People who work away from the office need to be present there: to drive up to a colleague, look at them and talk. They already own a tablet with a camera, screen and network. What they lack is something to carry it about, lift it above a desk, aim it, power it and make it heard. The product is an indoor telepresence robot: a wheeled base with a powered folding neck that docks the user's tablet.

One person must be able to lift it into a car and store it in a low cupboard. It works in dry offices on hard floors and short carpet, among people who will push and lean on it. If the power fails, the screen must not drop. It stands in reception areas, so the neck should show no screws and no cable except the tablet's own lead.

| Need | Target or limit |
|---|---|
| Volume | 100 a year |
| Cost | 1,800 euros a unit; 10,000 euros for all tooling |
| Footprint, neck folded | 500 mm across at most |
| Height folded, no tablet | 400 mm at most |
| Screen centre, raised and upright | 800 mm above the floor at least |
| Mass with tablet | 18 kg at most |
| Tablet | 100 to 130 mm high, 8 to 11 mm thick, up to 0.6 kg; fed 5 V, 2 A from a USB type A socket |
| Driving | 0.4 m/s at least; ramps of 1:12 |
| Stability | no fall in a normal stop or in any neck pose |
| Supply | 12 V; 10 hours at a mean 12 W |
| Charging | within 12 hours, from a separate 2.5 A charger with a 5.5 x 2.1 mm plug |
| Neck pushed by hand | gives way without damage |
| Speech | clear at 5 m in an office |

## Design

**Getting 800 mm out of 400**

The two heights decide the neck. A single link from a low shoulder to a screen at 800 mm would be about 600 mm long, and it would overhang a 500 mm base when folded. A telescopic mast needs several stages and still has to tilt the screen. I choose two links, 381 mm from shoulder to elbow and 311 mm from elbow to head. The shoulder sits at the front of the base, 162 mm ahead of the middle and 121 mm up. The lower link folds back over the base and the upper link folds forward again.

Two straight links would stack their thicknesses. I make both as arcs with the same outer radius, 311 mm, and give the lower link a trough between its cheeks for the upper one to lie in. Folded, the top of the arc stands 357 mm above the floor. Raised, with the shoulder at 58 degrees and the elbow at -85, the head axis is at 812 mm and the screen centre 71 mm higher, at 883 mm.

**Not falling over**

A central drive axle with a castor at each end looks natural, but on a rigid base it fails at a ramp. With castors 170 mm fore and aft and the front one on a 1:12 slope, the line between them passes 170 / 12 / 2 = 7 mm above the foot of the ramp, and the drive wheels hang. Three supports always touch. I put the two drive wheels 85 mm ahead of the middle, under the neck, and one castor 172 mm behind it.

The battery then works as ballast. A sealed lead block of 12 V, 12 Ah weighs 3.8 kg. Placed 110 mm behind the middle, it holds the tail down with 3.8 x 9.81 x 0.195 = 7.3 N m about the drive axle. A lithium pack would be lighter and dearer, and I would have to add the weight back. A small fixed wheel 83 mm ahead of the axle hangs 7.5 mm off the floor. It lands at about 5 degrees of pitch in a hard stop or at full forward reach. A 1:12 ramp rises 6.9 mm over that distance, so the wheel just clears it.

Driving is easy. For 16 kg, the ramp takes 16 x 9.81 / 12 = 13 N and a start at 1 m/s2 another 16 N. On 50 mm of wheel radius that is 0.73 N m a side, against 1.5 N m from each 36 mm planetary gearmotor. That leaves 2 x 0.77 / 0.05 = 31 N for the drag of short carpet, which is to be measured. At 95 rpm the 100 mm wheels give 0.5 m/s.

**Three joints that hold without power**

Planetary drives in the neck would need brakes. Worms hold by friction, so all three joints get one.

The shoulder's worst pose is the neck stretched out backward. I estimate 2.4 kg of lower link at 0.17 m, 1.5 kg of upper link at 0.42 m, and 1.1 kg of head and tablet at 0.62 m: (0.41 + 0.63 + 0.68) x 9.81 = 17 N m. A third planetary motor turns a single-start worm, module 1.25 on 25 mm, against a 40-tooth bronze wheel. At an efficiency near 0.35 that gives 1.5 x 40 x 0.35 = 21 N m, and I rate it at 20. The lead angle is atan(1.25 / 25) = 2.9 degrees, which should lock. A torsion spring round the axle carries part of the weight and takes up backlash.

The elbow needs about (1.5 x 0.12 + 1.1 x 0.36) x 9.81 = 5.7 N m. The lower link's trough section is only 22 mm thick outside, and the motor's gearbox is 33 mm high. So the motor lies across the swollen foot of the upper link and walks itself round a bevel gear on the elbow shaft: 3.5 x 42 / 14 = 10.5 N m, rated 10. The head needs about 0.7 N m. A small worm gearmotor in its belly gives 1 x 27 / 15 = 1.8 N m through spur gears.

A locked worm can break when someone leans on it, so each joint slips first: the shoulder at 24 N m, the elbow at 12, the head at 2.8. At the shoulder a disc spring squeezes the worm wheel with 6,500 N between two greased faces of about 14.5 mm mean radius. With friction of 0.13 that is 2 x 6,500 x 0.0145 x 0.13 = 24.5 N m. The teeth then see about 24 / 0.025 = 960 N. Friction varies, so each clutch's nut has to be set by its measured slip. With the teeth's radial push, the 960 N reaches the 15 mm steel axle as about 1,020 N, 26.5 mm from its left bracket, and bends it to about 71 MPa, which C45 carries easily.

Limit switches end the shoulder's and elbow's travel. Beyond them, a steel arm meets the ends of a chassis slot, and at the elbow's full opening a hardened pin in its shaft meets a lug on the motor carrier.

**Structure and skin at 100 a year**

The tooling limit rules out injection moulds for some twenty large covers. I separate strength from appearance instead. Each link is a pair of 3 mm aluminium side plates, laser-cut, on turned spacers. The covers are nylon printed from powder and painted, so bosses, ribs and cable clips cost no tool. The dome shells and skirt are too big and plain to be worth printing. They are vacuum formed from ABS, with 3 mm walls and with nylon blocks bonded inside to take screws from below. The channel walls and liner are cut ABS sheet, and the liner is bent.

The chassis is one flat 1.9 mm steel disc, 424 mm across, with clinched nuts and standoffs, and it carries everything else. Bearing hubs, shafts and wheel hubs are turned; the worm case and elbow motor carrier are milled. Thin plates on removable tape hide the neck's side screws.

The clamp has a fixed lower jaw and a sprung upper one. Rubber-lined 45 degree ramps wedge tablets of different thickness against one pad.

**Wires through moving joints**

The 5 mm neck harness passes the shoulder in a slack loop, climbs the right cheek and enters the elbow shaft through its 8 mm bore. A 3 mm cable goes on through the hollow head shaft. At elbow and head the cores only twist. The contacts click into their keyed plugs after threading, and unlatch again when a link has to come off.

**Assembly and service**

The head is built first, then the upper link on its right plate, then the lower link round both. The neck is bolted to the chassis raised, when its spring is nearly slack. Wheel drives, shells and liner follow, and the skirt goes on last from below. Under the upper link's taped plates, four screws free its back cover, which opens the elbow clutch and the plugs.

**Check against the brief**

- Volume: met; no process here needs more than 100 a year.
- Cost and tooling: not costed. Printed and formed covers, cut sheet, the lead battery and stock gearmotors serve them, but both sums must be worked out before release.
- Footprint: met, 446 mm over the skirt's discs; the contact strip may stand out 27 mm beyond them on each side.
- Folded height: met, 357 mm.
- Screen height: met, 883 mm.
- Mass: my budget was 14.3 kg with the tablet, but adding up the pieces gives about 15.6. That is under 18 kg; to be weighed. The model has no grips for lifting it into a car: where one person holds it, and what carries the load there, is still to be settled.
- Tablet: at 10.5 mm thick the clamp takes 90 to 135 mm of height. A tablet of 8 mm sinks 2.5 mm deeper into the ramp at each edge, so the smallest, 100 x 8 mm, needs the slide as low as one of 95 x 10.5 mm would. An end stop at 95 mm would meet the slide just as it touches, so the slide closes 5 mm further: met in size. The head has the 5 V, 2 A socket. The three springs have 40 working coils and are 83 mm long when free. They push with about 21 N on a 120 mm tablet and 8 N on the smallest; grip there at 0.6 kg is to be tested.
- Speed: missed for now. The drive gives 0.5 m/s, but the safe speed is still to be worked out, and must come to at least 0.4 m/s. Ramp: met on torque; the anti-tip wheel clears the foot of the ramp by only 0.6 mm on paper, which a soft tyre or carpet can use up, so that is to be tested; if it touches, its spacers must be shortened.
- Stability: to be tested. At full forward reach the robot may rock onto its front wheel, so the controller stops the neck short of there, at a limit still to be worked out from the weighed parts.
- Run time: 144 Wh / 12 W = 12 hours nominal, so 10 hours is met on paper when new. A block that has lost more than a sixth of its capacity misses it, so a larger block or a time for its replacement must be worked out from its ageing, which is to be tested.
- Charging: 12 Ah / 2.5 A is about 5 hours plus the final taper. The taper, through the charging diode, has no figure yet, so 12 hours isn't shown: it must be worked out from the battery's charge curve and timed.
- Holding without power: to be tested under vibration.
- Pushed by hand: the clutches give way in the joints' own directions, but not sideways or against an end stop: missed there. The neck's foot needs a mount that yields in those directions before the base tips, and the dome's channel, now 2 mm clear of the neck on each side, must leave it room to lean; the mount's force and mass are to be worked out and tested.
- Clean neck: met, with or without a tablet. A pad only as wide as the clamp's slide would leave the four screws of the clamp's cover in sight, so the pad is as large as the cover and hides them. It lies on removable tape.
- Speech: two 5 W loudspeakers, on a 2 x 3 W amplifier; to be tested.

Some costs and hazards remain. With the axle forward, a turn on the spot sweeps 2 x (85 + 220) = 610 mm, and up to 2 x (85 + 250) = 670 mm with the contact strip. The joints have open gaps and no seals. A finger caught 0.1 m from the shoulder as the neck comes down takes the neck's weight on top of the clutch's 24 N m, up to (24 + 17) / 0.1 = 410 N less the spring's share. The motor's current rises only once the finger carries the weight, up to 17 / 0.1 = 170 N of that, so a pressure strip on the liner must make the joint back off sooner, at a harmless force to be measured there. Between the folding links the elbow can press with up to (12 + 5.7) / 0.1 = 177 N, so the trough needs such a strip too. Nothing senses obstacles around the base, so the driver must look. A contact strip round the skirt and drop sensors under its edge must stop the wheels; the safe speed has to be worked out.

The model that follows doesn't yet have the lifting grips, the neck's yielding mount, the pressure strips, the contact strip or the drop sensors. These, the safe speed, the neck's forward limit and the sums for cost and tooling hold up its release.

design.py (build123d, millimetres) builds the pieces and their assembly, and ends with product, the parts list, where each made piece names the folder of its shop programs. Its other words: bodies: what moves as one, the first standing still; joins: how the copies of a body hold; joints: a tree, each at 0 in the pose drawn; stops: copies that meet at the end of a range; couples: gears, screws, belts and cables; rolls: how it runs on the floor; springs: their two ends; cables: drawn only; order: each copy with the way it comes from, and how far; show: about six seconds of the product at work; along: threaded on before the wire is fixed; bends: pressed aside as the other moves; yearly: how many are made in a year; spec: the ratings, loads, sizes and flows of such a product; drives: what moves each axis; tools: tool points with their payload; tolerances: datums, sizes and fits that matter, by piece. Part 1 of 5:

FILE: design.py
"""Tablet-docking telepresence robot: a dome on two driven wheels, with a folding neck of two links."""

import functools
import math

from build123d import *

# The robot faces -y, and +x is its left. Neck pieces are drawn in side view, with their z across the robot.
# Each link is an arc: its places are (radius, angle) about the arc's centre, with angle 0 at the elbow.

# Axes, and the pose as drawn
SHOULDER = (-162, 121)  # y, z
LINK_R, BARREL_R, LOWER_SPAN = 281, 30, 85.5
UPPER_R, NOSE_R, UPPER_SPAN = 293, 18, 65.7
LOWER_POSE, ELBOW_OPEN, HEAD_TILT = 81.5, 80, 28
SHOULDER_RANGE, ELBOW_RANGE, HEAD_RANGE = (-2.5, 58), (-85, 80), (-60, 85)
OUTER_R, INNER_R = LINK_R + BARREL_R, LINK_R - BARREL_R

# Dome and skirt
DOME_R, DOME_Z, SHELL_T, SEAM_Z, SEAM, BOND = 220, 91, 3, 85, 0.4, 0.15
CHANNEL_X, WALL_T, WALL_LOW_Z, WALL_FRONT_Y = 102.5, 2, 139, -179
SHELL_X = CHANNEL_X + WALL_T
DECK_Z, DECK_Y, DECK_DRAFT, DECK_BLEND = 259, 100, 3, 25
LINER_KNEE_Y, LINER_SLOPE, LINER_ROLL, LINER_L, LINER_T = -22, 50, 60, 152, 2
LINER_LIP, LINER_LIP_SLOPE, LINER_LIP_ROLL = 20, 67, 10  # the lip keeps fingers out from behind the shoulder
LINER_TAB_W, LINER_TAB_L, DECK_TAB_Y, SLOPE_TAB_S, BUFFER_S, BUFFER_X = 40, 10, 42, 90, 42, 84
LINER_RIB, TIE_Y, TIE_SCREW_X, TIE_PEG_X, TIE_HOLE_DROP, TIE_PEG_D = (204, 19.05, 1.6), 84, 95, 45, 10, 8  # the rear rib ties the three shells together
WALL_LUG, WALL_REAR_Z = (12, 16.8), 230
SKIRT_Z, SKIRT_LOW_R, SKIRT_EDGE_R, SKIRT_MOUTH_R = 35, 216, 5, 210
SKIRT_LEAN = math.degrees(math.atan2(DOME_R - SKIRT_LOW_R, SEAM_Z - SKIRT_Z))
DISC_D, DISC_H, DISC_Z, DISC_BOND = 38, 3.5, 62, 0.18
DISC_ANGLES = (0, 18, -18, 70, -70, 109.5, -109.5, 144.5, -144.5)
LIP_SLOPE, LIP_TOP_Z, LIP_BACK_Y, LIP_ANGLES = 45, 120, -188, (8, -8)
NOTCH_W, NOTCH_Z, FIELD_TOP_Z = 143, 42, 78
PANEL_W, PANEL_H, PANEL_Z, PANEL_SCREW_ANGLE = 137, 31, 60, 16
BUTTON_ANGLE, JACK_ANGLE, PANEL_PAD_R = 170.2, 175.6, 214.9
PANEL_FOOT_ANGLES, PANEL_FOOT_T = (167, 193), 4
SPEAKER_TURN, SPEAKER_RISE, SPEAKER_HOLE_D, BEZEL_D, BEZEL_R = 18, 37, 88, 99, 217.5
GRILLE_D, GRILLE_T, GRILLE_HOLE_D, GRILLE_PITCH, GRILLE_FIELD_R = 83, 0.76, 2, 3.4, 38.5
SPEAKER_SEAT_R, SPEAKER_W, SPEAKER_CUT_D, SPEAKER_PITCH = 209, 52, 48, 42
BLOCK_R, BLOCK_W = 203, 16  # screw circle and width of the blocks, which are bonded on a jig with the chassis's holes
SIDE_BLOCK_ANGLES, REAR_BLOCK_ANGLES, SKIRT_BLOCK_ANGLES = (40, 92, 138), (154, 206), (16, 84, 146, -16, -84, -146)

# Chassis and running gear
CHASSIS_R, CHASSIS_Z, CHASSIS_T = 212, 75.5, 1.9
CHASSIS_TOP = CHASSIS_Z + CHASSIS_T
WHEEL_D, WHEEL_W, WHEEL_X, WHEEL_Y, WHEEL_MOTOR_X = 100, 20, 146, -85, 132
WHEEL_PCD, WHEEL_WEB_X = 26, 152
BRACKET_T, BRACKET_BEND_R = 2.66, 2.7
BOLT_X, BOLT_YS, FOOT_X, FOOT_YS = 116.5, (-135, WHEEL_Y - 27, WHEEL_Y + 27, -20), 127, (-145, -10)
WHEEL_BRACKET_W, WHEEL_BRACKET_X = 74, 106
CASTOR_Y, CASTOR_D, CASTOR_TRAIL, CASTOR_H, CASTOR_PITCH = 172, 40, 14, 55.5, 32
TIP_Y, TIP_D, TIP_H, TIP_CLEAR, TIP_PITCH = -168, 25, 33, 7.5, (28, 22)  # the anti-tip wheel lands at 5 degrees of pitch, and clears a ramp of 1:12
BATTERY, BATTERY_Y, BATTERY_STOP_X, BATTERY_STOP = (98, 151, 95), 110, 35, (7.1, 16)  # 12 V 12 Ah sealed block, far back to balance the raised neck
PAD_T, PAD_SQUEEZED, PAD_W, PAD_Y = 10, 7, 20, 62
STRAP_T, STRAP_W, STRAP_BEND_R, STRAP_FOOT, STRAP_SCREW_X = 1.21, 25, 1.3, 22, 63
BOARD_T, BOARD_LIFT, BOARD_INSET = 1.6, 10, 5
BOARD_Z = CHASSIS_Z + BOARD_LIFT
CONTROL_BOARD, CONTROL_AT = (140, 96), (-22, -50)
POWER_BOARD, POWER_AT = (70, 100), (-118, 62)
LAMP_PLACES, LAMP_LEAD_DROP = ((0, -142, 0), (172, 30, 90), (-172, 30, 90)), 3.5
LAMP_LEAD_X, LAMP_LEAD_YS = -58, (-30, 92)
CABLE_HOLES, CABLE_HOLE_D = ((62, -40), (-70, 135)), 16
CONTROL_SOCKETS = {"neck": (-40, 39), "shoulder": (-14, 39), "right wheel": (8, 39), "left wheel": (34, 39), "shoulder sensor": (-34, 14),
                   "supply": (-61, 0), "lamps": (62, 18), "left speaker": (62, -8), "right speaker": (62, -22)}
POWER_SOCKETS = {"battery": (26, 20), "out": (14, -41), "button": (-12, 43), "charger": (10, 43)}

# Link covers
WALL, PLATE_T, PLATE_INSET = 2.5, 3.04, 3.5
TROUGH_X, CHEEK_X, LOWER_X = 68.5, 93.5, 100.5
TROUGH_R, TROUGH_START, STEP_FOOT, STEP_TOP, UNDERSIDE_R = 273, 19, 68.5, 73, 256
POCKET_X, POCKET = 39, ((273, 51.5), (260, 57), (273, 68))
FORK_X, ARM_X, UPPER_X = 37.5, 61.5, 67.5
BULGE_END, BULGE_ROOT, WINDOW_BACK, WINDOW_FRONT, FORK_WALL_FROM = 11.7, 16.1, 47.5, 51.2, 19
BEAD_T, BEAD_INSET, LOWER_BEAD_W, UPPER_BEAD_W, HEAD_BEAD_W = 1.5, 2, 5, 3.5, 3
LOWER_BEAD_END, UPPER_BEAD_START = 67, 19.5
LOWER_PANEL_X, LOWER_PANEL_FROM, LOWER_VENT_X, LOWER_VENT_W, LOWER_VENT_SPAN = 61, 75.3, 53, 5, (77.2, 88.8)
UPPER_PANEL_X, UPPER_PANEL_FROM, UPPER_VENT_X, UPPER_VENT_W, UPPER_VENT_SPAN = 31.5, 11.4, 23, 4, (12.6, 44.5)
DOTS = ((32.9, 0, 11), (29.9, 0, 9.5), (29.9, 13, 9.5), (29.9, -13, 9.5))  # angle, across, diameter
LINE_W, LINE_DEEP = 0.8, 0.6
LOWER_MIDDLE, TROUGH_MIDDLE = LOWER_SPAN / 2, (TROUGH_START + LOWER_SPAN) / 2
LOWER_PLATE_X, UPPER_PLATE_X = TROUGH_X + WALL, ARM_X - PLATE_T
LOWER_FACE_X = LOWER_PLATE_X + PLATE_T
SPACER_D, SPACER_THREAD = 12.7, (4, 9)  # bright bar, tapped M4
LOWER_SPACERS, UPPER_SPACERS = ((262, 27), (262, 46), (288, 76.2)), ((293, 19.5), (293, 31), (293, 43.5))
FRONT_SCREWS, UNDER_SCREWS, PLATE_SCREWS = ((266, 21.5), (266, 58), (302, 77)), ((259, 32), (259, 64), (259, 76.5)), ((295, 8), (295, 42))
LOWER_WINDOWS, LOWER_WINDOW_D, CHEEK_CABLE_AT, CHEEK_CABLE_D = (15, 23.5, 33, 51, 58.5, 66), 26, (272, 73.5), 14
UPPER_FRONT_SCREWS, UPPER_BACK_SCREWS, ARM_SCREWS = ((282, 23), (282, 47.5)), ((302.5, 23), (302.5, 40.5)), ((293, 26.5), (293, 50), (293, 57.5))
RIB_T, LOWER_RIB_X, LOWER_RIBS, UPPER_RIBS = 2, 86, ((274, 7, 57), (304, 7, 71)), ((284, 14, 61), (302, 7, 61))  # radius, from, to
ARM_CABLE_AT, PILOT_D, PILOT_CLEAR_D, DRIVER_D = (290, 36), 2.3, 3.2, 6.4
ELBOW_BOARD, ELBOW_BOARD_AT, ELBOW_BOARD_HOLES = (48, 40), (283.5, 25.25), ((-20, 0), (20, 0))
ELBOW_SOCKETS = {"neck": (0, -13), "sensor": (8, -1), "motor": (15, 12), "head": (-4, 12)}
HARNESS_D, HARNESS_LANE_X, CHEEK_CLIPS, HEAD_LEAD_D, ARM_LANE_X, ARM_CLIP = 5, 87, (58.5, 15), 3, 55, (282, 45.5)

# Bearing hubs and angle sensors of shoulder and elbow
HUB_D, HUB_T, HUB_PCD, HUB_BOLTS, HUB_SENSOR_BOLTS = 53, 6, 45, (60, 120, 240, 300), (0, 180)
BEARINGS = {"6002": (15, 32, 9), "6001": (12, 28, 8), "7200": (10, 30, 9)}
SEAT_PRESS = 0.02
SHOULDER_BARREL, ELBOW_BARREL = (37, 15), (33, 5)  # diameter, and length beyond the flange
MOUNT_FLOOR, MOUNT_H, SENSOR_T, SENSOR_EAR_T = 2, 9, 7, 2.5
SWITCH_R, ROLLER_AT, ROLLER_D, CAM_R, CAM_LOBE_R, CAM_LIFT, CAM_RAMP = 21.5, (13.5, 112), 4, 10, 13.5, 1.2, 50
KEYWAY_W, KEYWAY_DEEP = 3.2, 1.5

# Shoulder drive
AXLE_D, AXLE_SPIGOT_D, AXLE_SPIGOT_L, AXLE_FLAT, AXLE_THREAD, AXLE_KEYWAY_TO, SLEEVE_D = 15, 12, 2.4, 10.5, (6, 16), -44, 19
WORM_MODULE, WORM_D, WORM_TEETH, WORM_TILT, WORM_L, WORM_BACKLASH = 1.25, 25, 40, 30, 22, 0.12  # the lead angle of 2.9 degrees locks it
WORM_LEAD, WORM_WHEEL_R = math.pi * WORM_MODULE, WORM_MODULE * WORM_TEETH / 2
WORM_CENTRES, WORM_X, WORM_WHEEL_T, WORM_SWEEP = WORM_WHEEL_R + WORM_D / 2, 84, 12, 25  # the worm takes up 25 degrees of the barrel on each side of the mesh
SLIP_HUB_T, SLIP_THREAD, SLIP_BUSH, SLIP_KEYWAY, TAB_WASHER, SLIP_SPRING, SLIP_NUT = 5, 20, (17, 20), (4, 1.3), (40, 2.66), (40, 20.4, 2.25, 2.47), (32, 6)
CASE_W, CASE_TOP, CASE_FRONT, CASE_BACK, CASE_NOTCH, CASE_SHIM = 38.1, 17.5, -34.5, 72, (48, 6), 0.5
CASE_SIDE = CHANNEL_X - WORM_X
CASE_BOLTS, CASE_DOWELS, CASE_DOWEL = ((-16.5, 33), (-11, 58), (11, 58), (11, 41)), ((-15, 46), (13, 49.5)), (4, 16, 8)  # the dowel's diameter, length and depth
CASE_END_SCREWS = [(a, b) for a in (14.5, -14.5) for b in (15.5, -15.5)]
WORM_SEAT_D, WORM_SEAT, WORM_NECK_D, WORM_TAIL, COUPLING_D, COUPLING_SPAN, COUPLING_SCREWS = 10.005, 25, 14, 54, 16, (44, 69), (49, 63)  # the seats are 10 k5
STOP_WAY, STOP_W, STOP_L, STOP_ANGLES = -103, 16, 80, (-3.6, 60)  # the stop arm, and where it ends the shoulder's travel, beyond the limit switches
SPRING_WIRE, SPRING_R, SPRING_PITCH, SPRING_COILS, SPRING_FOOT, SPRING_LEG, SPRING_PRELOAD = 4.5, 17, 5.1, 8, 61, 56, 72  # 5.8 N m as drawn, 1.1 when raised
SPRING_SEAT_Y, SPRING_SEAT_T, SPRING_SEAT_PITCH = -108, 10, 22
MANDREL_D, MANDREL_L, MANDREL_TAIL_D, MANDREL_BORE, HARNESS_X = 27, 50, 19.5, 15.5, -36
PLANETARY_D, PLANETARY_PCD, PLANETARY_PILOT, PLANETARY_L, PLANETARY_SHAFT = 36, 28, 22, (39.5, 57, 14), 20

# Elbow drive
BEVEL_MODULE, BEVEL_TEETH, BEVEL_FACE, BEVEL_SHIFT, BEVEL_BACKLASH, BEVEL_X = 1.25, (14, 42), 9, 0.35, 0.06, 39.5
GEAR_BACK_X, GEAR_WEB_X, CLUTCH_D, CLUTCH_T, COLLAR_T, CLUTCH_THREAD, CLUTCH_SPRING = 26, 31.5, 36, 1.5, 10, 14, (28, 14.2, 1.5, 1.84)
ELBOW_START_X, ELBOW_END_X, ELBOW_SEAT_D, ELBOW_BODY, ELBOW_KEYWAY_TO = -75.5, 79.5, 11.98, (22, -33.5), -34
ELBOW_BORE, ELBOW_BORE_TO, ELBOW_WINDOW, ELBOW_WINDOW_FLOOR, DRIVE_TURN = 8, -29, (-31, -9), -2.8, -25
DRIVE_HUB_D, DRIVE_HUB_T, DRIVE_HUB_PCD, DRIVE_HUB_PILOT, KEY_W, KEY_L = 44, 5, 34, 20, 4, 14
CARRIER_Y, CARRIER_W, CARRIER_H, CARRIER_WEB, CARRIER_GAP, CARRIER_WINDOW = 30.5, 50.8, 10.8, 3, 38, ((-17, -14), (24, 10))
CARRIER_RAIL_Y, CARRIER_SCREW_Z, CARRIER_SCREW_DEEP, CARRIER_DOWEL_Z, CARRIER_DOWEL = 22.2, 3.2, 8, 8, (3, 8, 5.2)
SHAFT_NUT, SHAFT_THREAD_RUN = (12, 18, 6), 1.5  # M12 x 1: it clamps the left hub and bearing against the bevel gear's thrust
ELBOW_STOP, STOP_PIN, STOP_PIN_TIP, STOP_LUG_L, STOP_LUG_R, STOP_LUG_BORE = -87, (6, 30), 26, 15, 10, 8.5  # a pin in the shaft meets a lug of the carrier, beyond the limit switch
DRAG_W, DRAG_SQUEEZE = 22, 2  # a felt pad drags 0.5 N m on the elbow shaft's collar, so that the raised neck doesn't rock in its backlash
# Worm gearmotors: box length, width, height, shaft to box end, can diameter, length, shaft diameter, flat, length, boss, screw, holes along, across, deep
ELBOW_MOTOR = (58, 40, 33, 18, 31.5, 52, 8, 7, 15, 13, 4, (-35, 13), 15, 6)
HEAD_MOTOR = (46, 32, 25, 14.5, 24.4, 31, 6, 5.5, 14, 10, 3, (-25, 8), 9, 5)

# Head: x runs back from its axis, y up along its face
HEAD_X, HEAD_BELLY, HEAD_BACK = 36.7, (39, 84), (110, 50)  # arcs: radius, degrees
HEAD_PLATE_X, HEAD_POSTS = 15, ((30.5, 16), (26, 60), (-9.5, 59))
HEAD_MODULE, HEAD_TEETH, HEAD_SHIFTS, HEAD_BACKLASH, HEAD_MESH, HEAD_GEAR_X, HEAD_WIDTHS = 1, (15, 27), (0.3, -0.3), 0.05, 72, 20.7, (8, 6)
GEAR_HUB_FLANGE, GEAR_HUB_THREAD, GEAR_HUB_END, HEAD_SPRING, HEAD_NUT_H = (24, 1.5), (12, 0.75), 32.6, (23, 12.2, 1, 1.15), 3
HEAD_SHAFT_D, HEAD_SHAFT_FLAT, HEAD_SHAFT_X, HEAD_SHAFT_TURN, HEAD_BORE, HEAD_SLOT = 8, 7.4, 46, 50, 5, (-13, 3, 3.5)
HEAD_HUB_D, HEAD_HUB_NECK, HEAD_HUB_X, HEAD_HUB_PILOT, HEAD_HUB_PCD, HEAD_HUB_SLOT = 26, 12, 39.3, 10, 18, 5
HEAD_FELT_T, POT_ROTOR_L, POT_SPACER_L = 3, 8, 4
HEAD_BOARD, HEAD_BOARD_Y, HEAD_SOCKETS = (62, 36), 86, {"cable": (19, -3), "sensor": (22, -12), "motor": (20, 6)}
USB_X, USB_Y, USB_BODY = -3, 95, (7, 13, 14.5)  # type A socket

# Tablet clamp: x across, y up along the screen, z toward the viewer from the head's face
TABLET, TABLET_Y, TABLET_Z = (198.5, 120, 10.5), 71, 24.5
HOLDER_W, HOLDER_TOP, HOLDER_BACK_Z, HOLDER_FLOOR_Z, HOLDER_COVER_Z, HOLDER_PAD_T = 76, 93, 9, 12, 19.5, 3
HOLDER_SCREWS = [(x, y) for x in (-15, 15) for y in (40, 78)]  # M4 on 30 x 38
HOLDER_COVER_SCREWS = [(x, y) for x in (-33.5, 33.5) for y in (25, 85)]
COVER_SINK, COVER_POCKET_D = 1, 6  # the screws' heads lie partly in the cover and partly in the pad that hides them
JAW_W, JAW_H, LOWER_FINGER_X, UPPER_FINGER_X, FINGER_W, FINGER_LIP = 106, 11, 40, 27, 18, 6
JAW_RAMP, JAW_DEEP, JAW_MOUTH, JAW_PAD = 1.35, 4.6, 13.7, (11, 9, 1.5)  # rubber-lined ramps at 45 degrees wedge a tablet of 7 to 12 against the pad
SLIDE_W, SLIDE_FOOT_Y, CLAMP_TRAVEL = 56, 33, (-30, 15)  # a tablet of 100 x 8 stops the slide at -25
CLAMP_SPRING_XS, CLAMP_SPRING_D, CLAMP_SPRING_WIRE, CLAMP_SPRING_Y, CLAMP_SPRING_L = (-9, 0, 9), 6.4, 0.6, 38, 42  # 40 working coils, 83 long when free

CUT = Mode.SUBTRACT
FLIP = Rot(X=180)


def pol(r, angle, origin=(0, 0)):
    return origin[0] + r * math.cos(math.radians(angle)), origin[1] + r * math.sin(math.radians(angle))


def spots(places):
    return [pol(*place) for place in places]


def ring(d, angles, origin=(0, 0)):
    return [pol(d / 2, angle, origin) for angle in angles]


def way(start, end):
    return math.degrees(math.atan2(end[1] - start[1], end[0] - start[0]))


def around(r, angle):
    """A point of the base, by its angle from straight ahead."""
    return pol(r, angle - 90)


def corners(size, inset, origin=(0, 0)):
    return [(origin[0] + a * (size[0] / 2 - inset), origin[1] + b * (size[1] / 2 - inset)) for a in (-1, 1) for b in (-1, 1)]


ELBOW_AT, SHOULDER_AT, HEAD_AT = (LINK_R, 0), pol(LINK_R, LOWER_SPAN), pol(UPPER_R, UPPER_SPAN)
MESH_WAY = WORM_TILT - 90
SHOULDER_TURN = LOWER_POSE + LOWER_SPAN
CROSS = (45, 135, 225, 315)
SHOULDER_BOLTS = ring(HUB_PCD, [LOWER_SPAN + a for a in HUB_BOLTS], SHOULDER_AT)
ELBOW_BOLTS, DRIVE_BOLTS = ring(HUB_PCD, HUB_BOLTS, ELBOW_AT), ring(DRIVE_HUB_PCD, [DRIVE_TURN + a for a in CROSS], ELBOW_AT)
HEAD_HUB_BOLTS = ring(HEAD_HUB_PCD, (UPPER_SPAN, UPPER_SPAN + 180), HEAD_AT)
HEAD_PINION_AT = pol(HEAD_MODULE * sum(HEAD_TEETH) / 2, HEAD_MESH)
HEAD_MOTOR_SCREWS = [(HEAD_PINION_AT[0] + b * HEAD_MOTOR[12], HEAD_PINION_AT[1] - a) for a in HEAD_MOTOR[11] for b in (-1, 1)]
CARRIER_SCREWS = [(BEVEL_X + a, b * ELBOW_MOTOR[12]) for a in ELBOW_MOTOR[11] for b in (-1, 1)]
WORM_AT = pol(WORM_CENTRES, MESH_WAY, SHOULDER)
BRACKET_BOLTS, BRACKET_DOWELS = ([pol(along, WORM_TILT, pol(up, WORM_TILT + 90, WORM_AT)) for up, along in places] for places in (CASE_BOLTS, CASE_DOWELS))
CARRIER_ENDS, CARRIER_PINS = ([(LINK_R + side * CARRIER_RAIL_Y, CARRIER_Y - z) for side in (1, -1)] for z in (CARRIER_SCREW_Z, CARRIER_DOWEL_Z))
SPEAKER_SCREWS = corners((SPEAKER_PITCH, SPEAKER_PITCH), 0)
CASTOR_SCREWS, TIP_SCREWS = corners((CASTOR_PITCH, CASTOR_PITCH), 0, (0, CASTOR_Y)), corners(TIP_PITCH, 0, (0, TIP_Y))
PANEL_FEET = [around(BLOCK_R, a) for a in PANEL_FOOT_ANGLES]
STRAP_SCREWS = [(STRAP_SCREW_X, BATTERY_Y), (-STRAP_SCREW_X, BATTERY_Y)]
BATTERY_STOPS = corners((2 * BATTERY_STOP_X, BATTERY[1] + BATTERY_STOP[0] + 2), 0, (0, BATTERY_Y))
BOARD_SCREWS = corners(CONTROL_BOARD, BOARD_INSET, CONTROL_AT) + corners(POWER_BOARD, BOARD_INSET, POWER_AT)
SHELL_BLOCK_ANGLES = (*SIDE_BLOCK_ANGLES, *(-a for a in SIDE_BLOCK_ANGLES), *REAR_BLOCK_ANGLES)
ELBOW_SEAT_X = UPPER_PLATE_X + ELBOW_BARREL[1] - BEARINGS["6001"][2]
SHOULDER_SEAT_X = LOWER_PLATE_X + SHOULDER_BARREL[1] - BEARINGS["6002"][2]

SIDE = Plane.YZ.location
LOWER = SIDE * Pos(*SHOULDER) * Rot(Z=LOWER_POSE) * Pos(-SHOULDER_AT[0], -SHOULDER_AT[1])
UPPER = LOWER * Pos(*ELBOW_AT) * Rot(Z=-ELBOW_OPEN) * Pos(-LINK_R, 0)
HEAD = Pos((UPPER * Pos(*HEAD_AT)).position) * SIDE * Rot(Z=-HEAD_TILT)
HOLDER = HEAD * Pos(-NOSE_R, 0) * Rot(Y=-90)
AT_SHOULDER = LOWER * Pos(*SHOULDER_AT) * Rot(Z=LOWER_SPAN)
AT_ELBOW, AT_DRIVE = UPPER * Pos(*ELBOW_AT), LOWER * Pos(*ELBOW_AT) * Rot(Z=DRIVE_TURN)
AT_NOSE = UPPER * Pos(*HEAD_AT) * Rot(Z=UPPER_SPAN + 180)
AT_HEAD_SHAFT = AT_NOSE * Rot(Z=HEAD_SHAFT_TURN)
WORM = Plane((WORM_X, *WORM_AT), x_dir=(0, *pol(1, WORM_TILT + 90)), z_dir=(0, *pol(1, WORM_TILT))).location
CARRIER = AT_ELBOW * Plane((0, CARRIER_Y, 0), x_dir=(0, 0, 1), z_dir=(0, -1, 0)).location
IN_UPPER_LINK = Rot(Z=ELBOW_BOARD_AT[1]) * Pos(ELBOW_BOARD_AT[0], 0) * Rot(Y=90)  # the elbow board's place
LINER = Pos(0, LINER_KNEE_Y, DECK_Z)
LINER_TABS = [Pos(0, DECK_TAB_Y - LINER_KNEE_Y), Rot(X=LINER_SLOPE) * Pos(0, -SLOPE_TAB_S)]
SPEAKERS = [Pos(Z=DOME_Z) * Rot(Z=turn) * Rot(Y=90 - SPEAKER_RISE) for turn in (SPEAKER_TURN, 180 - SPEAKER_TURN)]
WHEELS = [Pos(0, WHEEL_Y, WHEEL_D / 2) * Rot(Z=turn) * SIDE for turn in (0, 180)]


def radial(angle, r, z, lean=0):
    """A place on the skirt whose z points outward."""
    return Rot(Z=angle) * Pos(0, -r, z) * Rot(X=90 + lean)


def skirt_r(z):
    return SKIRT_LOW_R + (z - SKIRT_Z) * math.tan(math.radians(SKIRT_LEAN))


# Features that many pieces share


def layer(sketch, z0, z1, mode=Mode.ADD, on=Plane.XY):
    """Extrudes a sketch from z0 to z1."""
    extrude(sketch.moved(on.offset(z0).location), z1 - z0, dir=on.z_dir, mode=mode)


def rounds(points, d, z0, z1, mode=Mode.ADD, on=Location()):
    """Round bosses or holes from z0 to z1."""
    with Locations(*[on * Pos(x, y, (z0 + z1) / 2) for x, y in points]):
        Cylinder(d / 2, abs(z1 - z0), mode=mode)


def disc(d, z0, z1, mode=Mode.ADD, on=Location()):
    rounds([(0, 0)], d, z0, z1, mode, on)


def block(x, y, z, mode=Mode.ADD, on=Location()):
    """A box between the limits x, y and z."""
    with Locations(on * Pos(sum(x) / 2, sum(y) / 2, sum(z) / 2)):
        Box(abs(x[1] - x[0]), abs(y[1] - y[0]), abs(z[1] - z[0]), mode=mode)


def span(half):
    return -half, half


def shape(points, radii=None):
    """A polygon, with the corners named by index in radii rounded."""
    with BuildSketch() as sketch:
        with BuildLine():
            Polyline(*points, close=True)
        make_face()
        for k, r in (radii or {}).items():
            blend(sketch, points[k], r)
    return sketch.sketch


def blend(sketch, point, r):
    fillet(sketch.vertices().sort_by_distance((*point, 0))[0], r)


def spun(profile, mode=Mode.ADD):
    """Revolves a profile of (diameter, z) about Z."""
    revolve(shape([(d / 2, z) for d, z in profile]).moved(Plane.XZ.location), Axis.Z, mode=mode)


def stepped(steps, z0, edge=0.5):
    """The outline of a turned piece from z0 through steps of (diameter, z at its end), with its outer corners chamfered."""
    points = []
    for k, (d, z1) in enumerate(steps):
        before, after = steps[k - 1][0] if k else 0, steps[k + 1][0] if k + 1 < len(steps) else 0
        points += [(d - 2 * edge, z0), (d, z0 + edge)] if before < d - 2 * edge else [(d, z0)]
        points += [(d, z1 - edge), (d - 2 * edge, z1)] if after < d - 2 * edge else [(d, z1)]
        z0 = z1
    return points


def bored(steps, z0, edge=0.4):
    """The outline of a bore, like stepped(), with a lead-in at both mouths."""
    points = []
    for d, z1 in steps:
        points += [(d, z0), (d, z1)]
        z0 = z1
    (d0, z0), (d1, z1) = points[0], points[-1]
    return [(d0 + 2 * edge, z0), (d0, z0 + edge), *points[1:-1], (d1, z1 - edge), (d1 + 2 * edge, z1)]


def turned(outside, inside=None):
    spun(outside + (inside[::-1] if inside else [(0, outside[-1][1]), (0, outside[0][1])]))


def tapped(places, d, deep):
    """Blind tapped holes that run down from each place, with the drill's run-out."""
    pitch = {3: 0.5, 4: 0.7, 5: 0.8, 6: 1}[d]
    core, floor = d - pitch, deep + 3 * pitch
    with BuildPart(mode=Mode.PRIVATE) as hole:
        spun([(0, 0), (d, 0), (d, -deep), (core, -deep), (core, -floor), (0, -floor - 0.3 * core)])
    with Locations(*places):
        add(hole.part, mode=CUT)


def dowel_holes(places, d, deep):
    """Blind reamed holes that run down from each place, for a dowel that goes in so deep."""
    core = round(d - 0.2, 1)
    with BuildPart(mode=Mode.PRIVATE) as hole:
        spun([(0, 0), (d, 0), (d, -deep - 0.5), (core, -deep - 0.5), (core, -deep - 1.2), (0, -deep - 1.2 - 0.3 * core)])
    with Locations(*places):
        add(hole.part, mode=CUT)


def band(r0, r1, a0, a1):
    """The part of a ring between two radii and two angles."""
    with BuildSketch() as sketch:
        with BuildLine():
            CenterArc((0, 0), r0, a0, a1 - a0)
            CenterArc((0, 0), r1, a0, a1 - a0)
            Line(pol(r0, a0), pol(r1, a0))
            Line(pol(r0, a1), pol(r1, a1))
        make_face()
    return sketch.sketch


def arc_slot(r, a0, a1, half):
    with BuildSketch() as sketch:
        with BuildLine():
            CenterArc((0, 0), r + half, a0, a1 - a0)
            CenterArc((0, 0), r - half, a0, a1 - a0)
            CenterArc(pol(r, a0), half, a0 + 180, 180)
            CenterArc(pol(r, a1), half, a1, 180)
        make_face()
    return sketch.sketch


def inset(outline, by):
    with BuildSketch() as sketch:
        add(outline)
        offset(amount=-by)
    return sketch.sketch


def rim(outer, inner):
    with BuildSketch() as sketch:
        add(outer)
        add(inner, mode=CUT)
    return sketch.sketch


def flatted(d, across):
    """The section of a shaft with one flat, toward +x."""
    with BuildSketch() as sketch:
        Circle(d / 2)
        with Locations((across, 0)):
            Rectangle(d, d, mode=CUT)
    return sketch.sketch


def keyed(d):
    """A bore with a tooth toward +x, for the keyway of the axle or the elbow shaft."""
    with BuildSketch() as sketch:
        Circle(d / 2)
        with Locations((AXLE_D / 2 - KEYWAY_DEEP + 0.2 + 2, 0)):
            Rectangle(4, KEYWAY_W - 0.2, mode=CUT)
    return sketch.sketch


def slot_cut(x, z0, z1, w, side=1):
    """A milled slot along Z that is open toward +x (or -x), with its floor x from the axis."""
    with BuildSketch(Plane((side * x, 0, (z0 + z1) / 2), x_dir=(0, 0, 1), z_dir=(1, 0, 0)), mode=Mode.PRIVATE) as slot:
        SlotOverall(z1 - z0, w)
    extrude(slot.sketch, 20, dir=(side, 0, 0), mode=CUT)


def cable_clip(d, high, on=Location()):
    """A post whose eye, high above its foot, snaps over a cable that runs along x."""
    block(span(2.5), span(d / 2 + 1.7), (0, high + d / 2), on=on)
    rounds([(0, high)], d + 0.3, *span(2.5), CUT, on * SIDE)
    block(span(2.5), span(0.4 * d), (high, high + d), CUT, on)


def pry_pocket(place, floor):
    """The plates that hide the screws lie on removable tape."""
    rounds([place], 9, floor - 0.8, floor, CUT)


def mirrored(part, about=Plane.XY):
    with BuildPart() as other:
        mirror(part, about)
    return other.part


def along_chord(part, middle):
    """A long curved cover, turned so that its chord runs along y."""
    with BuildPart() as cover:
        add(part, rotation=(0, 0, -middle))
    return cover.part


def flank(module, teeth, shift, backlash, beyond=0):
    """Radius and half angle of an involute tooth at its root, at the start of the involute, midway and at its tip."""
    r, pressure = module * teeth / 2, math.radians(20)
    base, root, tip = r * math.cos(pressure), r - module * (1.25 - shift), r + module * (1 + shift) + beyond
    half = (math.pi / 2 + 2 * shift * math.tan(pressure) - backlash / module) / teeth + math.tan(pressure) - pressure
    start = max(base, root + 0.3 * module)
    turn = lambda radius: math.degrees(half - math.tan(math.acos(base / radius)) + math.acos(base / radius))
    return [(root, turn(start) + math.degrees(0.15 * module / root)), *((radius, turn(radius)) for radius in (start, (start + tip) / 2, tip))]


def tooth_gap(module, teeth, shift=0, backlash=0.1):
    """The gap between two teeth, centred on +x."""
    side = [(r, 180 / teeth - a) for r, a in flank(module, teeth, shift, backlash, 0.3)]
    up, down = [pol(r, a) for r, a in side], [pol(r, -a) for r, a in side]
    with BuildSketch() as gap:
        with BuildLine():
            Polyline(up[1], up[0], down[0], down[1])
            ThreePointArc(*up[1:])
            ThreePointArc(*down[1:])
            Line(up[-1], down[-1])
        make_face()
    return gap.sketch


def tooth_gaps(module, teeth, shift, backlash):
    gap = tooth_gap(module, teeth, shift, backlash)
    with BuildSketch() as gaps:
        with PolarLocations(0, teeth):
            add(gap)
    return gaps.sketch


# Dome and skirt


def ball(r, mode=Mode.ADD):
    with Locations(Pos(Z=DOME_Z) * Rot(Z=-90)):
        Sphere(r, mode=mode)


def skirt_layer(deep0, deep1, mode=Mode.ADD):
    """A conical layer between two depths under the skirt's face."""
    spun([(2 * (DOME_R - deep0), SEAM_Z), (2 * (SKIRT_LOW_R - deep0), SKIRT_Z), (2 * (SKIRT_LOW_R - deep1), SKIRT_Z), (2 * (DOME_R - deep1), SEAM_Z)], mode)


def skirt_section(deep, top=SEAM_Z):
    """Half of the tub that the skirt is cut from, deep under its face."""
    return shape([(0, SKIRT_Z + deep), (skirt_r(SKIRT_Z + deep) - deep, SKIRT_Z + deep), (skirt_r(top) - deep, top), (0, top)], {1: SKIRT_EDGE_R - deep})


def make_skirt():
    with BuildPart() as skirt:
        revolve(rim(skirt_section(0), skirt_section(SHELL_T)).moved(Plane.XZ.location), Axis.Z)
        disc(2 * SKIRT_MOUTH_R, 0, SEAM_Z, CUT)
        block(span(NOTCH_W / 2), (0, 2 * DOME_R), (NOTCH_Z, SEAM_Z + 1), CUT)
        chamfer(skirt.edges().filter_by_position(Axis.Z, NOTCH_Z - 0.01, NOTCH_Z + 0.01).sort_by(Axis.Y)[-1], 0.35)
    return skirt.part


def make_skirt_disc():
    with BuildPart() as stud:
        disc(DISC_D, -2, DISC_H, on=radial(0, skirt_r(DISC_Z), DISC_Z, SKIRT_LEAN))
        fillet(stud.faces().sort_by(Axis.Y)[0].edges(), 0.8)
        skirt_layer(-DISC_BOND, 5, CUT)
    return stud.part


def make_skirt_block():
    with BuildPart() as piece:
        block(span(BLOCK_W / 2 + 4), (-DOME_R, -SKIRT_MOUTH_R - 2), (CHASSIS_Z - 22, CHASSIS_Z))
        block(span(BLOCK_W / 2 + 4), (-DOME_R, 7 - BLOCK_R), (CHASSIS_Z - 5, CHASSIS_Z))
        skirt_layer(-5, SHELL_T, CUT)
        rounds([(0, -BLOCK_R)], 4.5, 0, CHASSIS_Z, CUT)
    return piece.part


def make_shell_block():
    with BuildPart() as piece:
        block(span(BLOCK_W / 2), (-DOME_R, -BLOCK_R - 7), (SEAM_Z + 1, SEAM_Z + 26))
        block(span(BLOCK_W / 2), (SHELL_T + 3.5 - DOME_R, 6 - BLOCK_R), (CHASSIS_TOP, SEAM_Z + 8))
        ball(DOME_R - SHELL_T, Mode.INTERSECT)
        rounds([(0, -BLOCK_R)], 3.1, 0, SEAM_Z + 8, CUT)
    return piece.part


@functools.cache
def make_left_shell():
    with BuildPart() as shell:
        with Locations(Pos(Z=DOME_Z) * Rot(Z=180)):
            Sphere(DOME_R)
            Sphere(DOME_R - SHELL_T, mode=CUT)
        block((SHELL_X, 2 * DOME_R), span(DOME_R), (SEAM_Z + SEAM, 2 * DOME_R), Mode.INTERSECT)
        disc(SPEAKER_HOLE_D, 0, 2 * DOME_R, CUT, SPEAKERS[0])
    return shell.part


def make_right_shell():
    return mirrored(make_left_shell(), Plane.YZ)


def decked_dome(deep):
    """The dome with its flat deck, deep under its face."""
    r, draft = DOME_R - deep, math.radians(DECK_DRAFT)
    top = (DECK_Z - DOME_Z) * math.cos(draft) + DECK_Y * math.sin(draft) - deep
    with BuildSketch() as half:
        Circle(r)
        add(shape([(0, -r - 1), (r + 1, -r - 1), (r + 1, top), (0, top)]), mode=Mode.INTERSECT)
        blend(half, (math.sqrt(r * r - top * top), top), DECK_BLEND - deep)
    with BuildPart() as dome:
        revolve(half.sketch.moved(Plane.XZ.location), Axis.Z)
    return dome.part.moved(Pos(Z=DOME_Z) * Rot(X=-DECK_DRAFT) * Rot(Z=-90))


def make_rear_shell():
    outer, inner = decked_dome(0), decked_dome(SHELL_T)
    with BuildPart() as shell:
        add(outer)
        add(inner, mode=CUT)
        block(span(SHELL_X - SEAM), (DECK_Y, 2 * DOME_R), (SEAM_Z + SEAM, 2 * DOME_R), Mode.INTERSECT)
    return shell.part


def on_slope(s, under=0):
    """A point (y, z) of the liner's slope, s down from its knee."""
    return pol(under, LINER_SLOPE - 90, pol(-s, LINER_SLOPE, (LINER_KNEE_Y, DECK_Z)))


TIE_Z = DECK_Z - LINER_T - TIE_HOLE_DROP
LUG_AT = (TIE_Y - LINER_RIB[2] - WALL_LUG[0] / 2, TIE_Z)


def make_channel_wall():
    low, knee = [on_slope((DECK_Z - z - 12 * math.cos(math.radians(LINER_SLOPE))) / math.sin(math.radians(LINER_SLOPE)), 12) for z in (WALL_LOW_Z, WALL_REAR_Z)]
    with BuildPart() as wall:
        with BuildSketch():
            with Locations((0, DOME_Z)):
                Circle(math.sqrt(DOME_R**2 - SHELL_X**2))
            add(shape([(-DOME_R, SEAM_Z + SEAM), (WALL_FRONT_Y, SEAM_Z + SEAM), (WALL_FRONT_Y, WALL_LOW_Z), low, knee, (DECK_Y - SEAM, knee[1]), (DECK_Y - SEAM, 300), (-DOME_R, 300)],
                      {2: 14, 4: 20}), mode=Mode.INTERSECT)
            with Locations((DECK_TAB_Y, DECK_Z - LINER_T / 2), Pos(*on_slope(SLOPE_TAB_S, LINER_T / 2)) * Rot(Z=LINER_SLOPE)):
                Rectangle(LINER_TAB_W + 0.4, LINER_T + 0.2, mode=CUT)
            with Locations(LUG_AT):
                Rectangle(WALL_LUG[0] + 0.3, WALL_LUG[1] + 0.3, mode=CUT)
        extrude(amount=WALL_T)
    return wall.part


def make_wall_lug():  # its head lies behind the wall, and the rear rib rests on its stem
    wide, high = WALL_LUG
    with BuildPart() as lug:
        block((TIE_SCREW_X - 7, SHELL_X), span(wide / 2), span(high / 2))
        chamfer(lug.faces().sort_by(Axis.X)[0].edges(), 1)
        block((SHELL_X, SHELL_X + 3), span(wide / 2 + 5), span(high / 2))
        rounds([(TIE_SCREW_X, 0)], 3.1, *span(wide / 2), CUT, Rot(X=90))
    return lug.part


def make_shell_peg():
    with BuildPart() as peg:
        disc(TIE_PEG_D, TIE_Y - 9, DECK_Y + 2, on=Pos(Z=TIE_Z) * Rot(X=-90))
        chamfer(peg.faces().sort_by(Axis.Y)[0].edges(), 1.5)
        block(span(8), (DECK_Y + 1, DECK_Y + 16), (TIE_Z - TIE_PEG_D / 2 - 1, DECK_Z))
        block(span(9), span(20), (-SHELL_T, 5), CUT, Pos(0, DECK_Y, DECK_Z) * Rot(X=-DECK_DRAFT))
    return peg.part


def make_liner():
    end, knee = DECK_Y - SEAM - LINER_KNEE_Y, LINER_T * math.tan(math.radians(LINER_SLOPE / 2))
    low, half, fold = pol(-LINER_L, LINER_SLOPE), CHANNEL_X - 0.1, (LINER_LIP_SLOPE - LINER_SLOPE) / 2
    lip = pol(-LINER_LIP, LINER_LIP_SLOPE, low)
    section = shape([(end, 0), (0, 0), low, lip, pol(LINER_T, LINER_LIP_SLOPE - 90, lip), pol(LINER_T / math.cos(math.radians(fold)), LINER_SLOPE + fold - 90, low), (knee, -LINER_T), (end, -LINER_T)],
                    {1: LINER_ROLL, 2: LINER_LIP_ROLL, 5: LINER_LIP_ROLL - LINER_T, 6: LINER_ROLL - LINER_T})
    with BuildPart() as liner:
        layer(section, -half, half, on=Plane.YZ)
        for place in LINER_TABS:
            block(span(half + LINER_TAB_L), span(LINER_TAB_W / 2), (-LINER_T, 0), on=place)
    return liner.part


RIB_HOLES = [(side * x, d) for side in (1, -1) for x, d in ((TIE_SCREW_X, 4.5), (TIE_PEG_X, TIE_PEG_D + 0.5))]


def make_liner_rib():
    length, leg, t = LINER_RIB
    with BuildPart() as rib:
        layer(shape([(0, 0), (leg, 0), (leg, t), (t, t), (t, leg), (0, leg)]), *span(length / 2), on=Plane.YZ)
        for x, d in RIB_HOLES:
            rounds([(x, TIE_HOLE_DROP)], d, -t, 0, CUT, Rot(X=90))
    return rib.part


def make_front_lip():
    def wedge(deep, floor):
        back, top = LIP_BACK_Y - deep, LIP_TOP_Z - deep / math.cos(math.radians(LIP_SLOPE))
        return shape([(-DOME_R - 1, floor), (back, floor), (back, top - (DOME_R + back) * math.tan(math.radians(LIP_SLOPE))), (-DOME_R - 1, top + math.tan(math.radians(LIP_SLOPE)))])

    with BuildPart() as room:
        layer(wedge(WALL, SEAM_Z - 5), 12 - CHANNEL_X, CHANNEL_X - 12, on=Plane.YZ)
        with Locations((0, 0, DOME_Z)):
            Sphere(DOME_R - WALL, mode=Mode.INTERSECT)
    with BuildPart() as lip:
        layer(wedge(0, SEAM_Z + SEAM), SEAM - CHANNEL_X, CHANNEL_X - SEAM, on=Plane.YZ)
        with Locations((0, 0, DOME_Z)):
            Sphere(DOME_R, mode=Mode.INTERSECT)
        fillet(lip.edges().sort_by(Axis.Z)[-1], 1.2)
        add(room.part, mode=CUT)
        for angle in LIP_ANGLES:
            rounds([around(BLOCK_R, angle)], 10, CHASSIS_TOP, SEAM_Z + 10)
            block((-1, 1), (1.5 - DOME_R, -BLOCK_R), (SEAM_Z + 1, SEAM_Z + 15), on=Rot(Z=angle))
        rounds([around(BLOCK_R, angle) for angle in LIP_ANGLES], 3.1, CHASSIS_TOP, SEAM_Z + 7, CUT)
    return lip.part


PANEL_SCREWS = [radial(180 + side * PANEL_SCREW_ANGLE, skirt_r(PANEL_Z) - 1.5, PANEL_Z) for side in (-1, 1)]
AT_BUTTON, AT_JACK = (radial(angle, PANEL_PAD_R, PANEL_Z, SKIRT_LEAN) for angle in (BUTTON_ANGLE, JACK_ANGLE))


def make_panel_frame():
    with BuildPart() as strip:
        skirt_layer(0, SHELL_T + 1)
        block(span(NOTCH_W / 2 - 0.2), (0, DOME_R + 1), (FIELD_TOP_Z, SEAM_Z), Mode.INTERSECT)
        block(span(LINE_W / 2), (skirt_r(FIELD_TOP_Z) - LINE_DEEP, DOME_R + 1), (FIELD_TOP_Z, SEAM_Z), CUT)
    with BuildPart() as frame:
        skirt_layer(SHELL_T, SHELL_T + WALL)
        block(span(NOTCH_W / 2 + 6), (0, DOME_R), (NOTCH_Z - 2, SEAM_Z), Mode.INTERSECT)
        add(strip.part)
        for angle in PANEL_FOOT_ANGLES:  # it is screwed to the chassis and wired before the dome is closed
            block(span(7), (SHELL_T + 2 - DOME_R, 6 - BLOCK_R), (CHASSIS_TOP, CHASSIS_TOP + PANEL_FOOT_T), on=Rot(Z=angle))
        rounds(PANEL_FEET, 4.5, CHASSIS_TOP, SEAM_Z, CUT)
        for place in PANEL_SCREWS:
            disc(8, -10, -2.5, on=place)
            disc(PILOT_D, -10, 0, CUT, place)
        for place, pad, pocket, hole in ((AT_BUTTON, 22, 15, 12.2), (AT_JACK, 16, 11, 8.2)):
            disc(pad, -3, -1, on=place)
            disc(pocket, 0, 5, CUT, place)
            disc(hole, -4, 0, CUT, place)
    return frame.part


def make_control_panel():
    with BuildSketch() as outline:
        with Locations((0, PANEL_Z)):
            RectangleRounded(PANEL_W, PANEL_H, 2.5)
    with BuildPart() as panel:
        skirt_layer(0.3, SHELL_T)
        layer(outline.sketch, -DOME_R - 1, 0, Mode.INTERSECT, Plane.XZ)
        for place in PANEL_SCREWS:
            disc(PILOT_CLEAR_D, -3, 3, CUT, place)
            disc(6, 0, 3, CUT, place)
        disc(12.5, 0, 8, CUT, AT_BUTTON)  # the plunger stands just proud of the face
        disc(14.8, -1, 1.5, CUT, AT_BUTTON)
        disc(6.4, 0, 8, CUT, AT_JACK)  # passes the barrel of a 5.5 x 2.1 plug, which goes home in the socket behind a thin skin
        disc(10.8, -1, 2, CUT, AT_JACK)
    return panel.part


def make_speaker_housing():
    with BuildPart() as housing:
        disc(BEZEL_D, SPEAKER_SEAT_R, BEZEL_R)
        fillet(housing.faces().sort_by(Axis.Z)[-1].edges(), 1)
        with Locations(Rot(X=90)):
            Sphere(DOME_R + BOND, mode=CUT)
        disc(SPEAKER_HOLE_D - 0.6, SPEAKER_SEAT_R - WALL, BEZEL_R)
        rounds(SPEAKER_SCREWS, 7, SPEAKER_SEAT_R - 9, SPEAKER_SEAT_R)
        disc(GRILLE_D + 0.5, BEZEL_R - GRILLE_T, BEZEL_R, CUT)
        disc(GRILLE_D - 3, SPEAKER_SEAT_R, BEZEL_R, CUT)
        disc(SPEAKER_CUT_D + 0.5, SPEAKER_SEAT_R - 9, BEZEL_R, CUT)
        rounds(SPEAKER_SCREWS, PILOT_D, SPEAKER_SEAT_R - 9, SPEAKER_SEAT_R, CUT)
    return housing.part


def grille_rows():
    """For each row of holes: its first hole and how many it has."""
    rise = GRILLE_PITCH * math.sin(math.radians(60))
    count = int(GRILLE_FIELD_R / rise)
    for row in range(-count, count + 1):
        half = math.sqrt(GRILLE_FIELD_R**2 - (row * rise) ** 2) / GRILLE_PITCH
        holes = 2 * int(half + 0.5) if row % 2 else 2 * int(half) + 1
        yield (-(holes - 1) * GRILLE_PITCH / 2, row * rise), holes


def make_grille():
    holes = [Wire.make_circle(GRILLE_HOLE_D / 2, Plane((x + k * GRILLE_PITCH, y, 0))) for (x, y), count in grille_rows() for k in range(count)]
    with BuildPart() as grille:
        extrude(Face(Wire.make_circle(GRILLE_D / 2), holes), GRILLE_T, clean=False)
    return grille.part


# Chassis and running gear


def stop_edge(angle, side):
    """Where an edge of the stop arm leaves the chassis's underside, with the shoulder at angle."""
    lean = math.radians(-STOP_WAY - angle)
    return SHOULDER[0] + ((SHOULDER[1] - CHASSIS_Z) * math.cos(lean) + side * STOP_W / 2) / math.sin(lean)


def make_chassis():
    front, back = stop_edge(STOP_ANGLES[0], -1), stop_edge(STOP_ANGLES[1], 1)
    with BuildPart() as chassis:
        with BuildSketch():
            Circle(CHASSIS_R)
            with Locations((WHEEL_X, WHEEL_Y), (-WHEEL_X, WHEEL_Y)):
                RectangleRounded(WHEEL_W + 5, WHEEL_D - 8, 5, mode=CUT)
            with Locations((CHANNEL_X - CASE_W / 2, SHOULDER[0])):
                RectangleRounded(CASE_W + 2, 88, 3, mode=CUT)
            with Locations((-LOWER_FACE_X - PLATE_T / 2, (front + back) / 2)):
                Rectangle(PLATE_T + 3, back - front, mode=CUT)  # its ends are the shoulder's hard stops
            for d, points in ((5.5, [(side * BOLT_X, y) for side in (1, -1) for y in BOLT_YS]),
                              (5.4, STRAP_SCREWS + PANEL_FEET + [around(BLOCK_R, a) for a in SKIRT_BLOCK_ANGLES]),
                              (4.5, CASTOR_SCREWS + TIP_SCREWS + SEAT_SCREWS + [around(BLOCK_R, a) for a in SHELL_BLOCK_ANGLES + LIP_ANGLES]),
                              (4.2, BOARD_SCREWS), (BATTERY_STOP[0], BATTERY_STOPS), (CABLE_HOLE_D, CABLE_HOLES)):
                with Locations(*points):
                    Circle(d / 2, mode=CUT)
        extrude(amount=CHASSIS_T)
    return chassis.part


def shoulder_web(hand):
    """A shoulder bracket's upright in side view, down to the start of its bend. The left carries the worm case; the right is cut away behind the axle, and lets the liner in."""
    root, top = CHASSIS_TOP + BRACKET_T + BRACKET_BEND_R, WALL_LOW_Z - 4
    front = SHOULDER[0] - (top - SHOULDER[1])
    back = [(-84, top)] if hand > 0 else [(SHOULDER[0] + 28, SHOULDER[1] - 1), (SHOULDER[0] + 10, top)]
    outline = [(FOOT_YS[0], root), (FOOT_YS[1], root), (FOOT_YS[1], root + 14), *back, (front, top), (front, SHOULDER[1] - 10), (FOOT_YS[0], root + 10)]
    with BuildSketch() as web:
        add(shape(outline, {k: 8 for k in range(2, len(outline) - 1)}))
        if hand > 0:
            with Locations(*BRACKET_BOLTS):
                Circle(2.25, mode=CUT)
    return web.sketch


def angle_section(leg_x, leg_z):
    """An angle of bracket steel with its heel at the origin."""
    t, r = BRACKET_T, BRACKET_BEND_R
    return shape([(0, 0), (leg_x, 0), (leg_x, t), (t, t), (t, leg_z), (0, leg_z)], {0: r + t, 3: r})


def axle_hole():
    """The right bracket's hole, whose flat clocks the axle, and with it the shoulder's sensor and limit cam."""
    return flatted(AXLE_SPIGOT_D, AXLE_FLAT + 0.02).moved(Rot(Z=SHOULDER_TURN))

def shoulder_bracket(hand):
    side_view, axle = Pos(0, -CHASSIS_TOP), Pos(*SHOULDER)
    with BuildPart() as bracket:
        layer(angle_section(FOOT_X - CHANNEL_X, BRACKET_T + BRACKET_BEND_R + 1), -FOOT_YS[1], -FOOT_YS[0], on=Plane.XZ)
        layer(shoulder_web(hand).moved(side_view), 0, BRACKET_T, on=Plane.YZ)
        rounds([(BOLT_X - CHANNEL_X, y) for y in BOLT_YS], 6.4, 0, BRACKET_T, CUT)
        if hand > 0:
            disc(AXLE_SPIGOT_D, 0, BRACKET_T, CUT, SIDE * side_view * axle)
            rounds(BRACKET_DOWELS, CASE_DOWEL[0] - SEAT_PRESS, 0, BRACKET_T, CUT, SIDE * side_view)
        else:
            layer(axle_hole().moved(side_view * axle), 0, BRACKET_T, CUT, Plane.YZ)
    return bracket.part


def make_left_shoulder_bracket():
    return shoulder_bracket(1)


def make_right_shoulder_bracket():
    return mirrored(shoulder_bracket(-1), Plane.YZ)


WHEEL_DROP, WHEEL_HEEL_X = CHASSIS_Z - WHEEL_D / 2, WHEEL_MOTOR_X + BRACKET_T


def wheel_web():
    """The wheel bracket's upright about the motor's axis, from the start of its bend."""
    root, half, r = BRACKET_T + BRACKET_BEND_R - WHEEL_DROP, WHEEL_BRACKET_W / 2, PLANETARY_D / 2
    with BuildSketch() as web:
        add(shape([(-half, root), (half, root), (half, root + 12), (r - 2, r), (2 - r, r), (-half, root + 12)], {2: 5, 3: 8, 4: 8, 5: 5}))
        Circle(PLANETARY_PILOT / 2 + 0.15, mode=CUT)
        with Locations(*ring(PLANETARY_PCD, CROSS)):
            Circle(1.7, mode=CUT)
    return web.sketch


def make_wheel_bracket():
    with BuildPart() as bracket:
        layer(angle_section(WHEEL_HEEL_X - WHEEL_BRACKET_X, BRACKET_T + BRACKET_BEND_R + 1), *span(WHEEL_BRACKET_W / 2), on=Plane.XZ)
        layer(wheel_web().moved(Pos(0, WHEEL_DROP)), 0, BRACKET_T, on=Plane.YZ)
        rounds([(WHEEL_HEEL_X - BOLT_X, y - WHEEL_Y) for y in BOLT_YS[1:3]], 5.5, 0, BRACKET_T, CUT)
    return bracket.part


WHEEL_HUB_X, WHEEL_SET_X = WHEEL_MOTOR_X + 5, WHEEL_MOTOR_X + 11
WHEEL_HUB = stepped([(20, WHEEL_WEB_X - 6), (36, WHEEL_WEB_X), (14, WHEEL_WEB_X + 4)], WHEEL_HUB_X), bored([(8, WHEEL_WEB_X + 4)], WHEEL_HUB_X)


def make_wheel_hub():
    with BuildPart() as hub:
        turned(*WHEEL_HUB)
        rounds(ring(WHEEL_PCD, CROSS), 4, WHEEL_WEB_X - 6, WHEEL_WEB_X, CUT)
        rounds([(0, WHEEL_SET_X)], 4, 0, 11, CUT, SIDE)
    return hub.part


STRAP_HALF, STRAP_H = BATTERY[0] / 2 + STRAP_BEND_R, BATTERY[2] + PAD_SQUEEZED


def make_battery_strap():
    t, r, inner, outer, end = STRAP_T, STRAP_BEND_R, STRAP_HALF, STRAP_HALF + STRAP_T, STRAP_HALF + STRAP_FOOT
    right = [(inner, 0), (inner, -STRAP_H), (end, -STRAP_H), (end, t - STRAP_H), (outer, t - STRAP_H), (outer, t)]
    section = shape(right + [(-x, z) for x, z in right[::-1]], {0: r, 1: r + t, 4: r, 5: r + t, 6: r + t, 7: r, 10: r + t, 11: r})
    with BuildPart() as strap:
        layer(section, *span(STRAP_W / 2), on=Plane.XZ)
        rounds([(x, 0) for x, y in STRAP_SCREWS], 5, -STRAP_H, t - STRAP_H, CUT)
    return strap.part


def make_battery_pad():
    with BuildPart() as pad:
        with BuildSketch():
            RectangleRounded(BATTERY[0] - 2, PAD_W, 3)
        extrude(amount=PAD_T)
    return pad.part


def bare_board(size, holes, d=3.2):
    with BuildPart() as board:
        with BuildSketch():
            Rectangle(*size)
            with Locations(*holes):
                Circle(d / 2, mode=CUT)
        extrude(amount=BOARD_T)
    return board.part


def make_control_board():
    return bare_board(CONTROL_BOARD, corners(CONTROL_BOARD, BOARD_INSET))


def make_power_board():
    return bare_board(POWER_BOARD, corners(POWER_BOARD, BOARD_INSET))


def make_elbow_board():
    return bare_board(ELBOW_BOARD, ELBOW_BOARD_HOLES)


def make_head_board():
    return bare_board(HEAD_BOARD, [(side * 6.57, USB_Y - HEAD_BOARD_Y + 3.2) for side in (1, -1)], 2.3)  # for the legs of the type A socket


# Shoulder drive

AXLE_END = CHANNEL_X + AXLE_SPIGOT_L
AXLE = stepped([(AXLE_SPIGOT_D - 0.03, -CHANNEL_X), (AXLE_D - 0.02, CHANNEL_X), (AXLE_SPIGOT_D - 0.03, AXLE_END)], -AXLE_END, 0.4)
SLEEVE_L = CHANNEL_X - LOWER_PLATE_X - SHOULDER_BARREL[1] - 0.1
SLEEVE = stepped([(SLEEVE_D, SLEEVE_L)], 0, 0.3), bored([(AXLE_D + 0.2, SLEEVE_L)], 0, 0.3)
MANDREL_ENDS = HUB_T + MOUNT_H + SENSOR_T - LOWER_PLATE_X + 0.5, LOWER_PLATE_X - SLIP_HUB_T - 0.5  # it floats between the sensor and the clutch hub
MANDREL = stepped([(MANDREL_TAIL_D, -MANDREL_L / 2), (MANDREL_D, MANDREL_L / 2), (MANDREL_TAIL_D, MANDREL_ENDS[1])], MANDREL_ENDS[0]), [(MANDREL_BORE, z) for z in MANDREL_ENDS]
WORM_TIP_D, WORM_ROOT_D = WORM_D + 2 * WORM_MODULE, WORM_D - 2.5 * WORM_MODULE
WORM_GAP = WORM_LEAD / 2 - 2.5 * WORM_MODULE * math.tan(math.radians(20))  # at the root
COUPLING = stepped([(COUPLING_D, COUPLING_SPAN[1])], COUPLING_SPAN[0]), bored([(8.03, COUPLING_SPAN[1])], COUPLING_SPAN[0])
WORM_SEAT_END = WORM_SEAT + BEARINGS["7200"][2]

# The greased worm wheel is squeezed between the clutch hub and a tab washer with 6500 N. It slips at 24 N m, so that a hand can free the neck and a lean can't harm the teeth.
WORM_WHEEL_X = WORM_X - WORM_WHEEL_T / 2
TAB_WASHER_X = WORM_WHEEL_X + WORM_WHEEL_T
SLIP_START, SLIP_SPRING_X, SLIP_END = LOWER_PLATE_X - SLIP_HUB_T, TAB_WASHER_X + TAB_WASHER[1], CHANNEL_X - 1.05
SLIP_KEYWAY_SPAN = TAB_WASHER_X - SLIP_KEYWAY[0] / 2 - 0.5, SLIP_END + SLIP_KEYWAY[0]
BUSH_SEAT_END, BUSH_PILOT_D = SLIP_START + SLIP_BUSH[1] + 0.5, SLIP_BUSH[0] - 0.2  # the seat is reamed H7, to ISO 3547, and the bush is sold oversize
CLUTCH_HUB = (stepped([(HUB_D, LOWER_PLATE_X), (SHOULDER_BARREL[0] - 0.04, WORM_WHEEL_X), (SLIP_THREAD, SLIP_END)], SLIP_START, 0.4),
              bored([(SLIP_BUSH[0], BUSH_SEAT_END), (BUSH_PILOT_D, BUSH_SEAT_END + 0.7), (AXLE_D + 0.5, SLIP_END)], SLIP_START, 0.3))
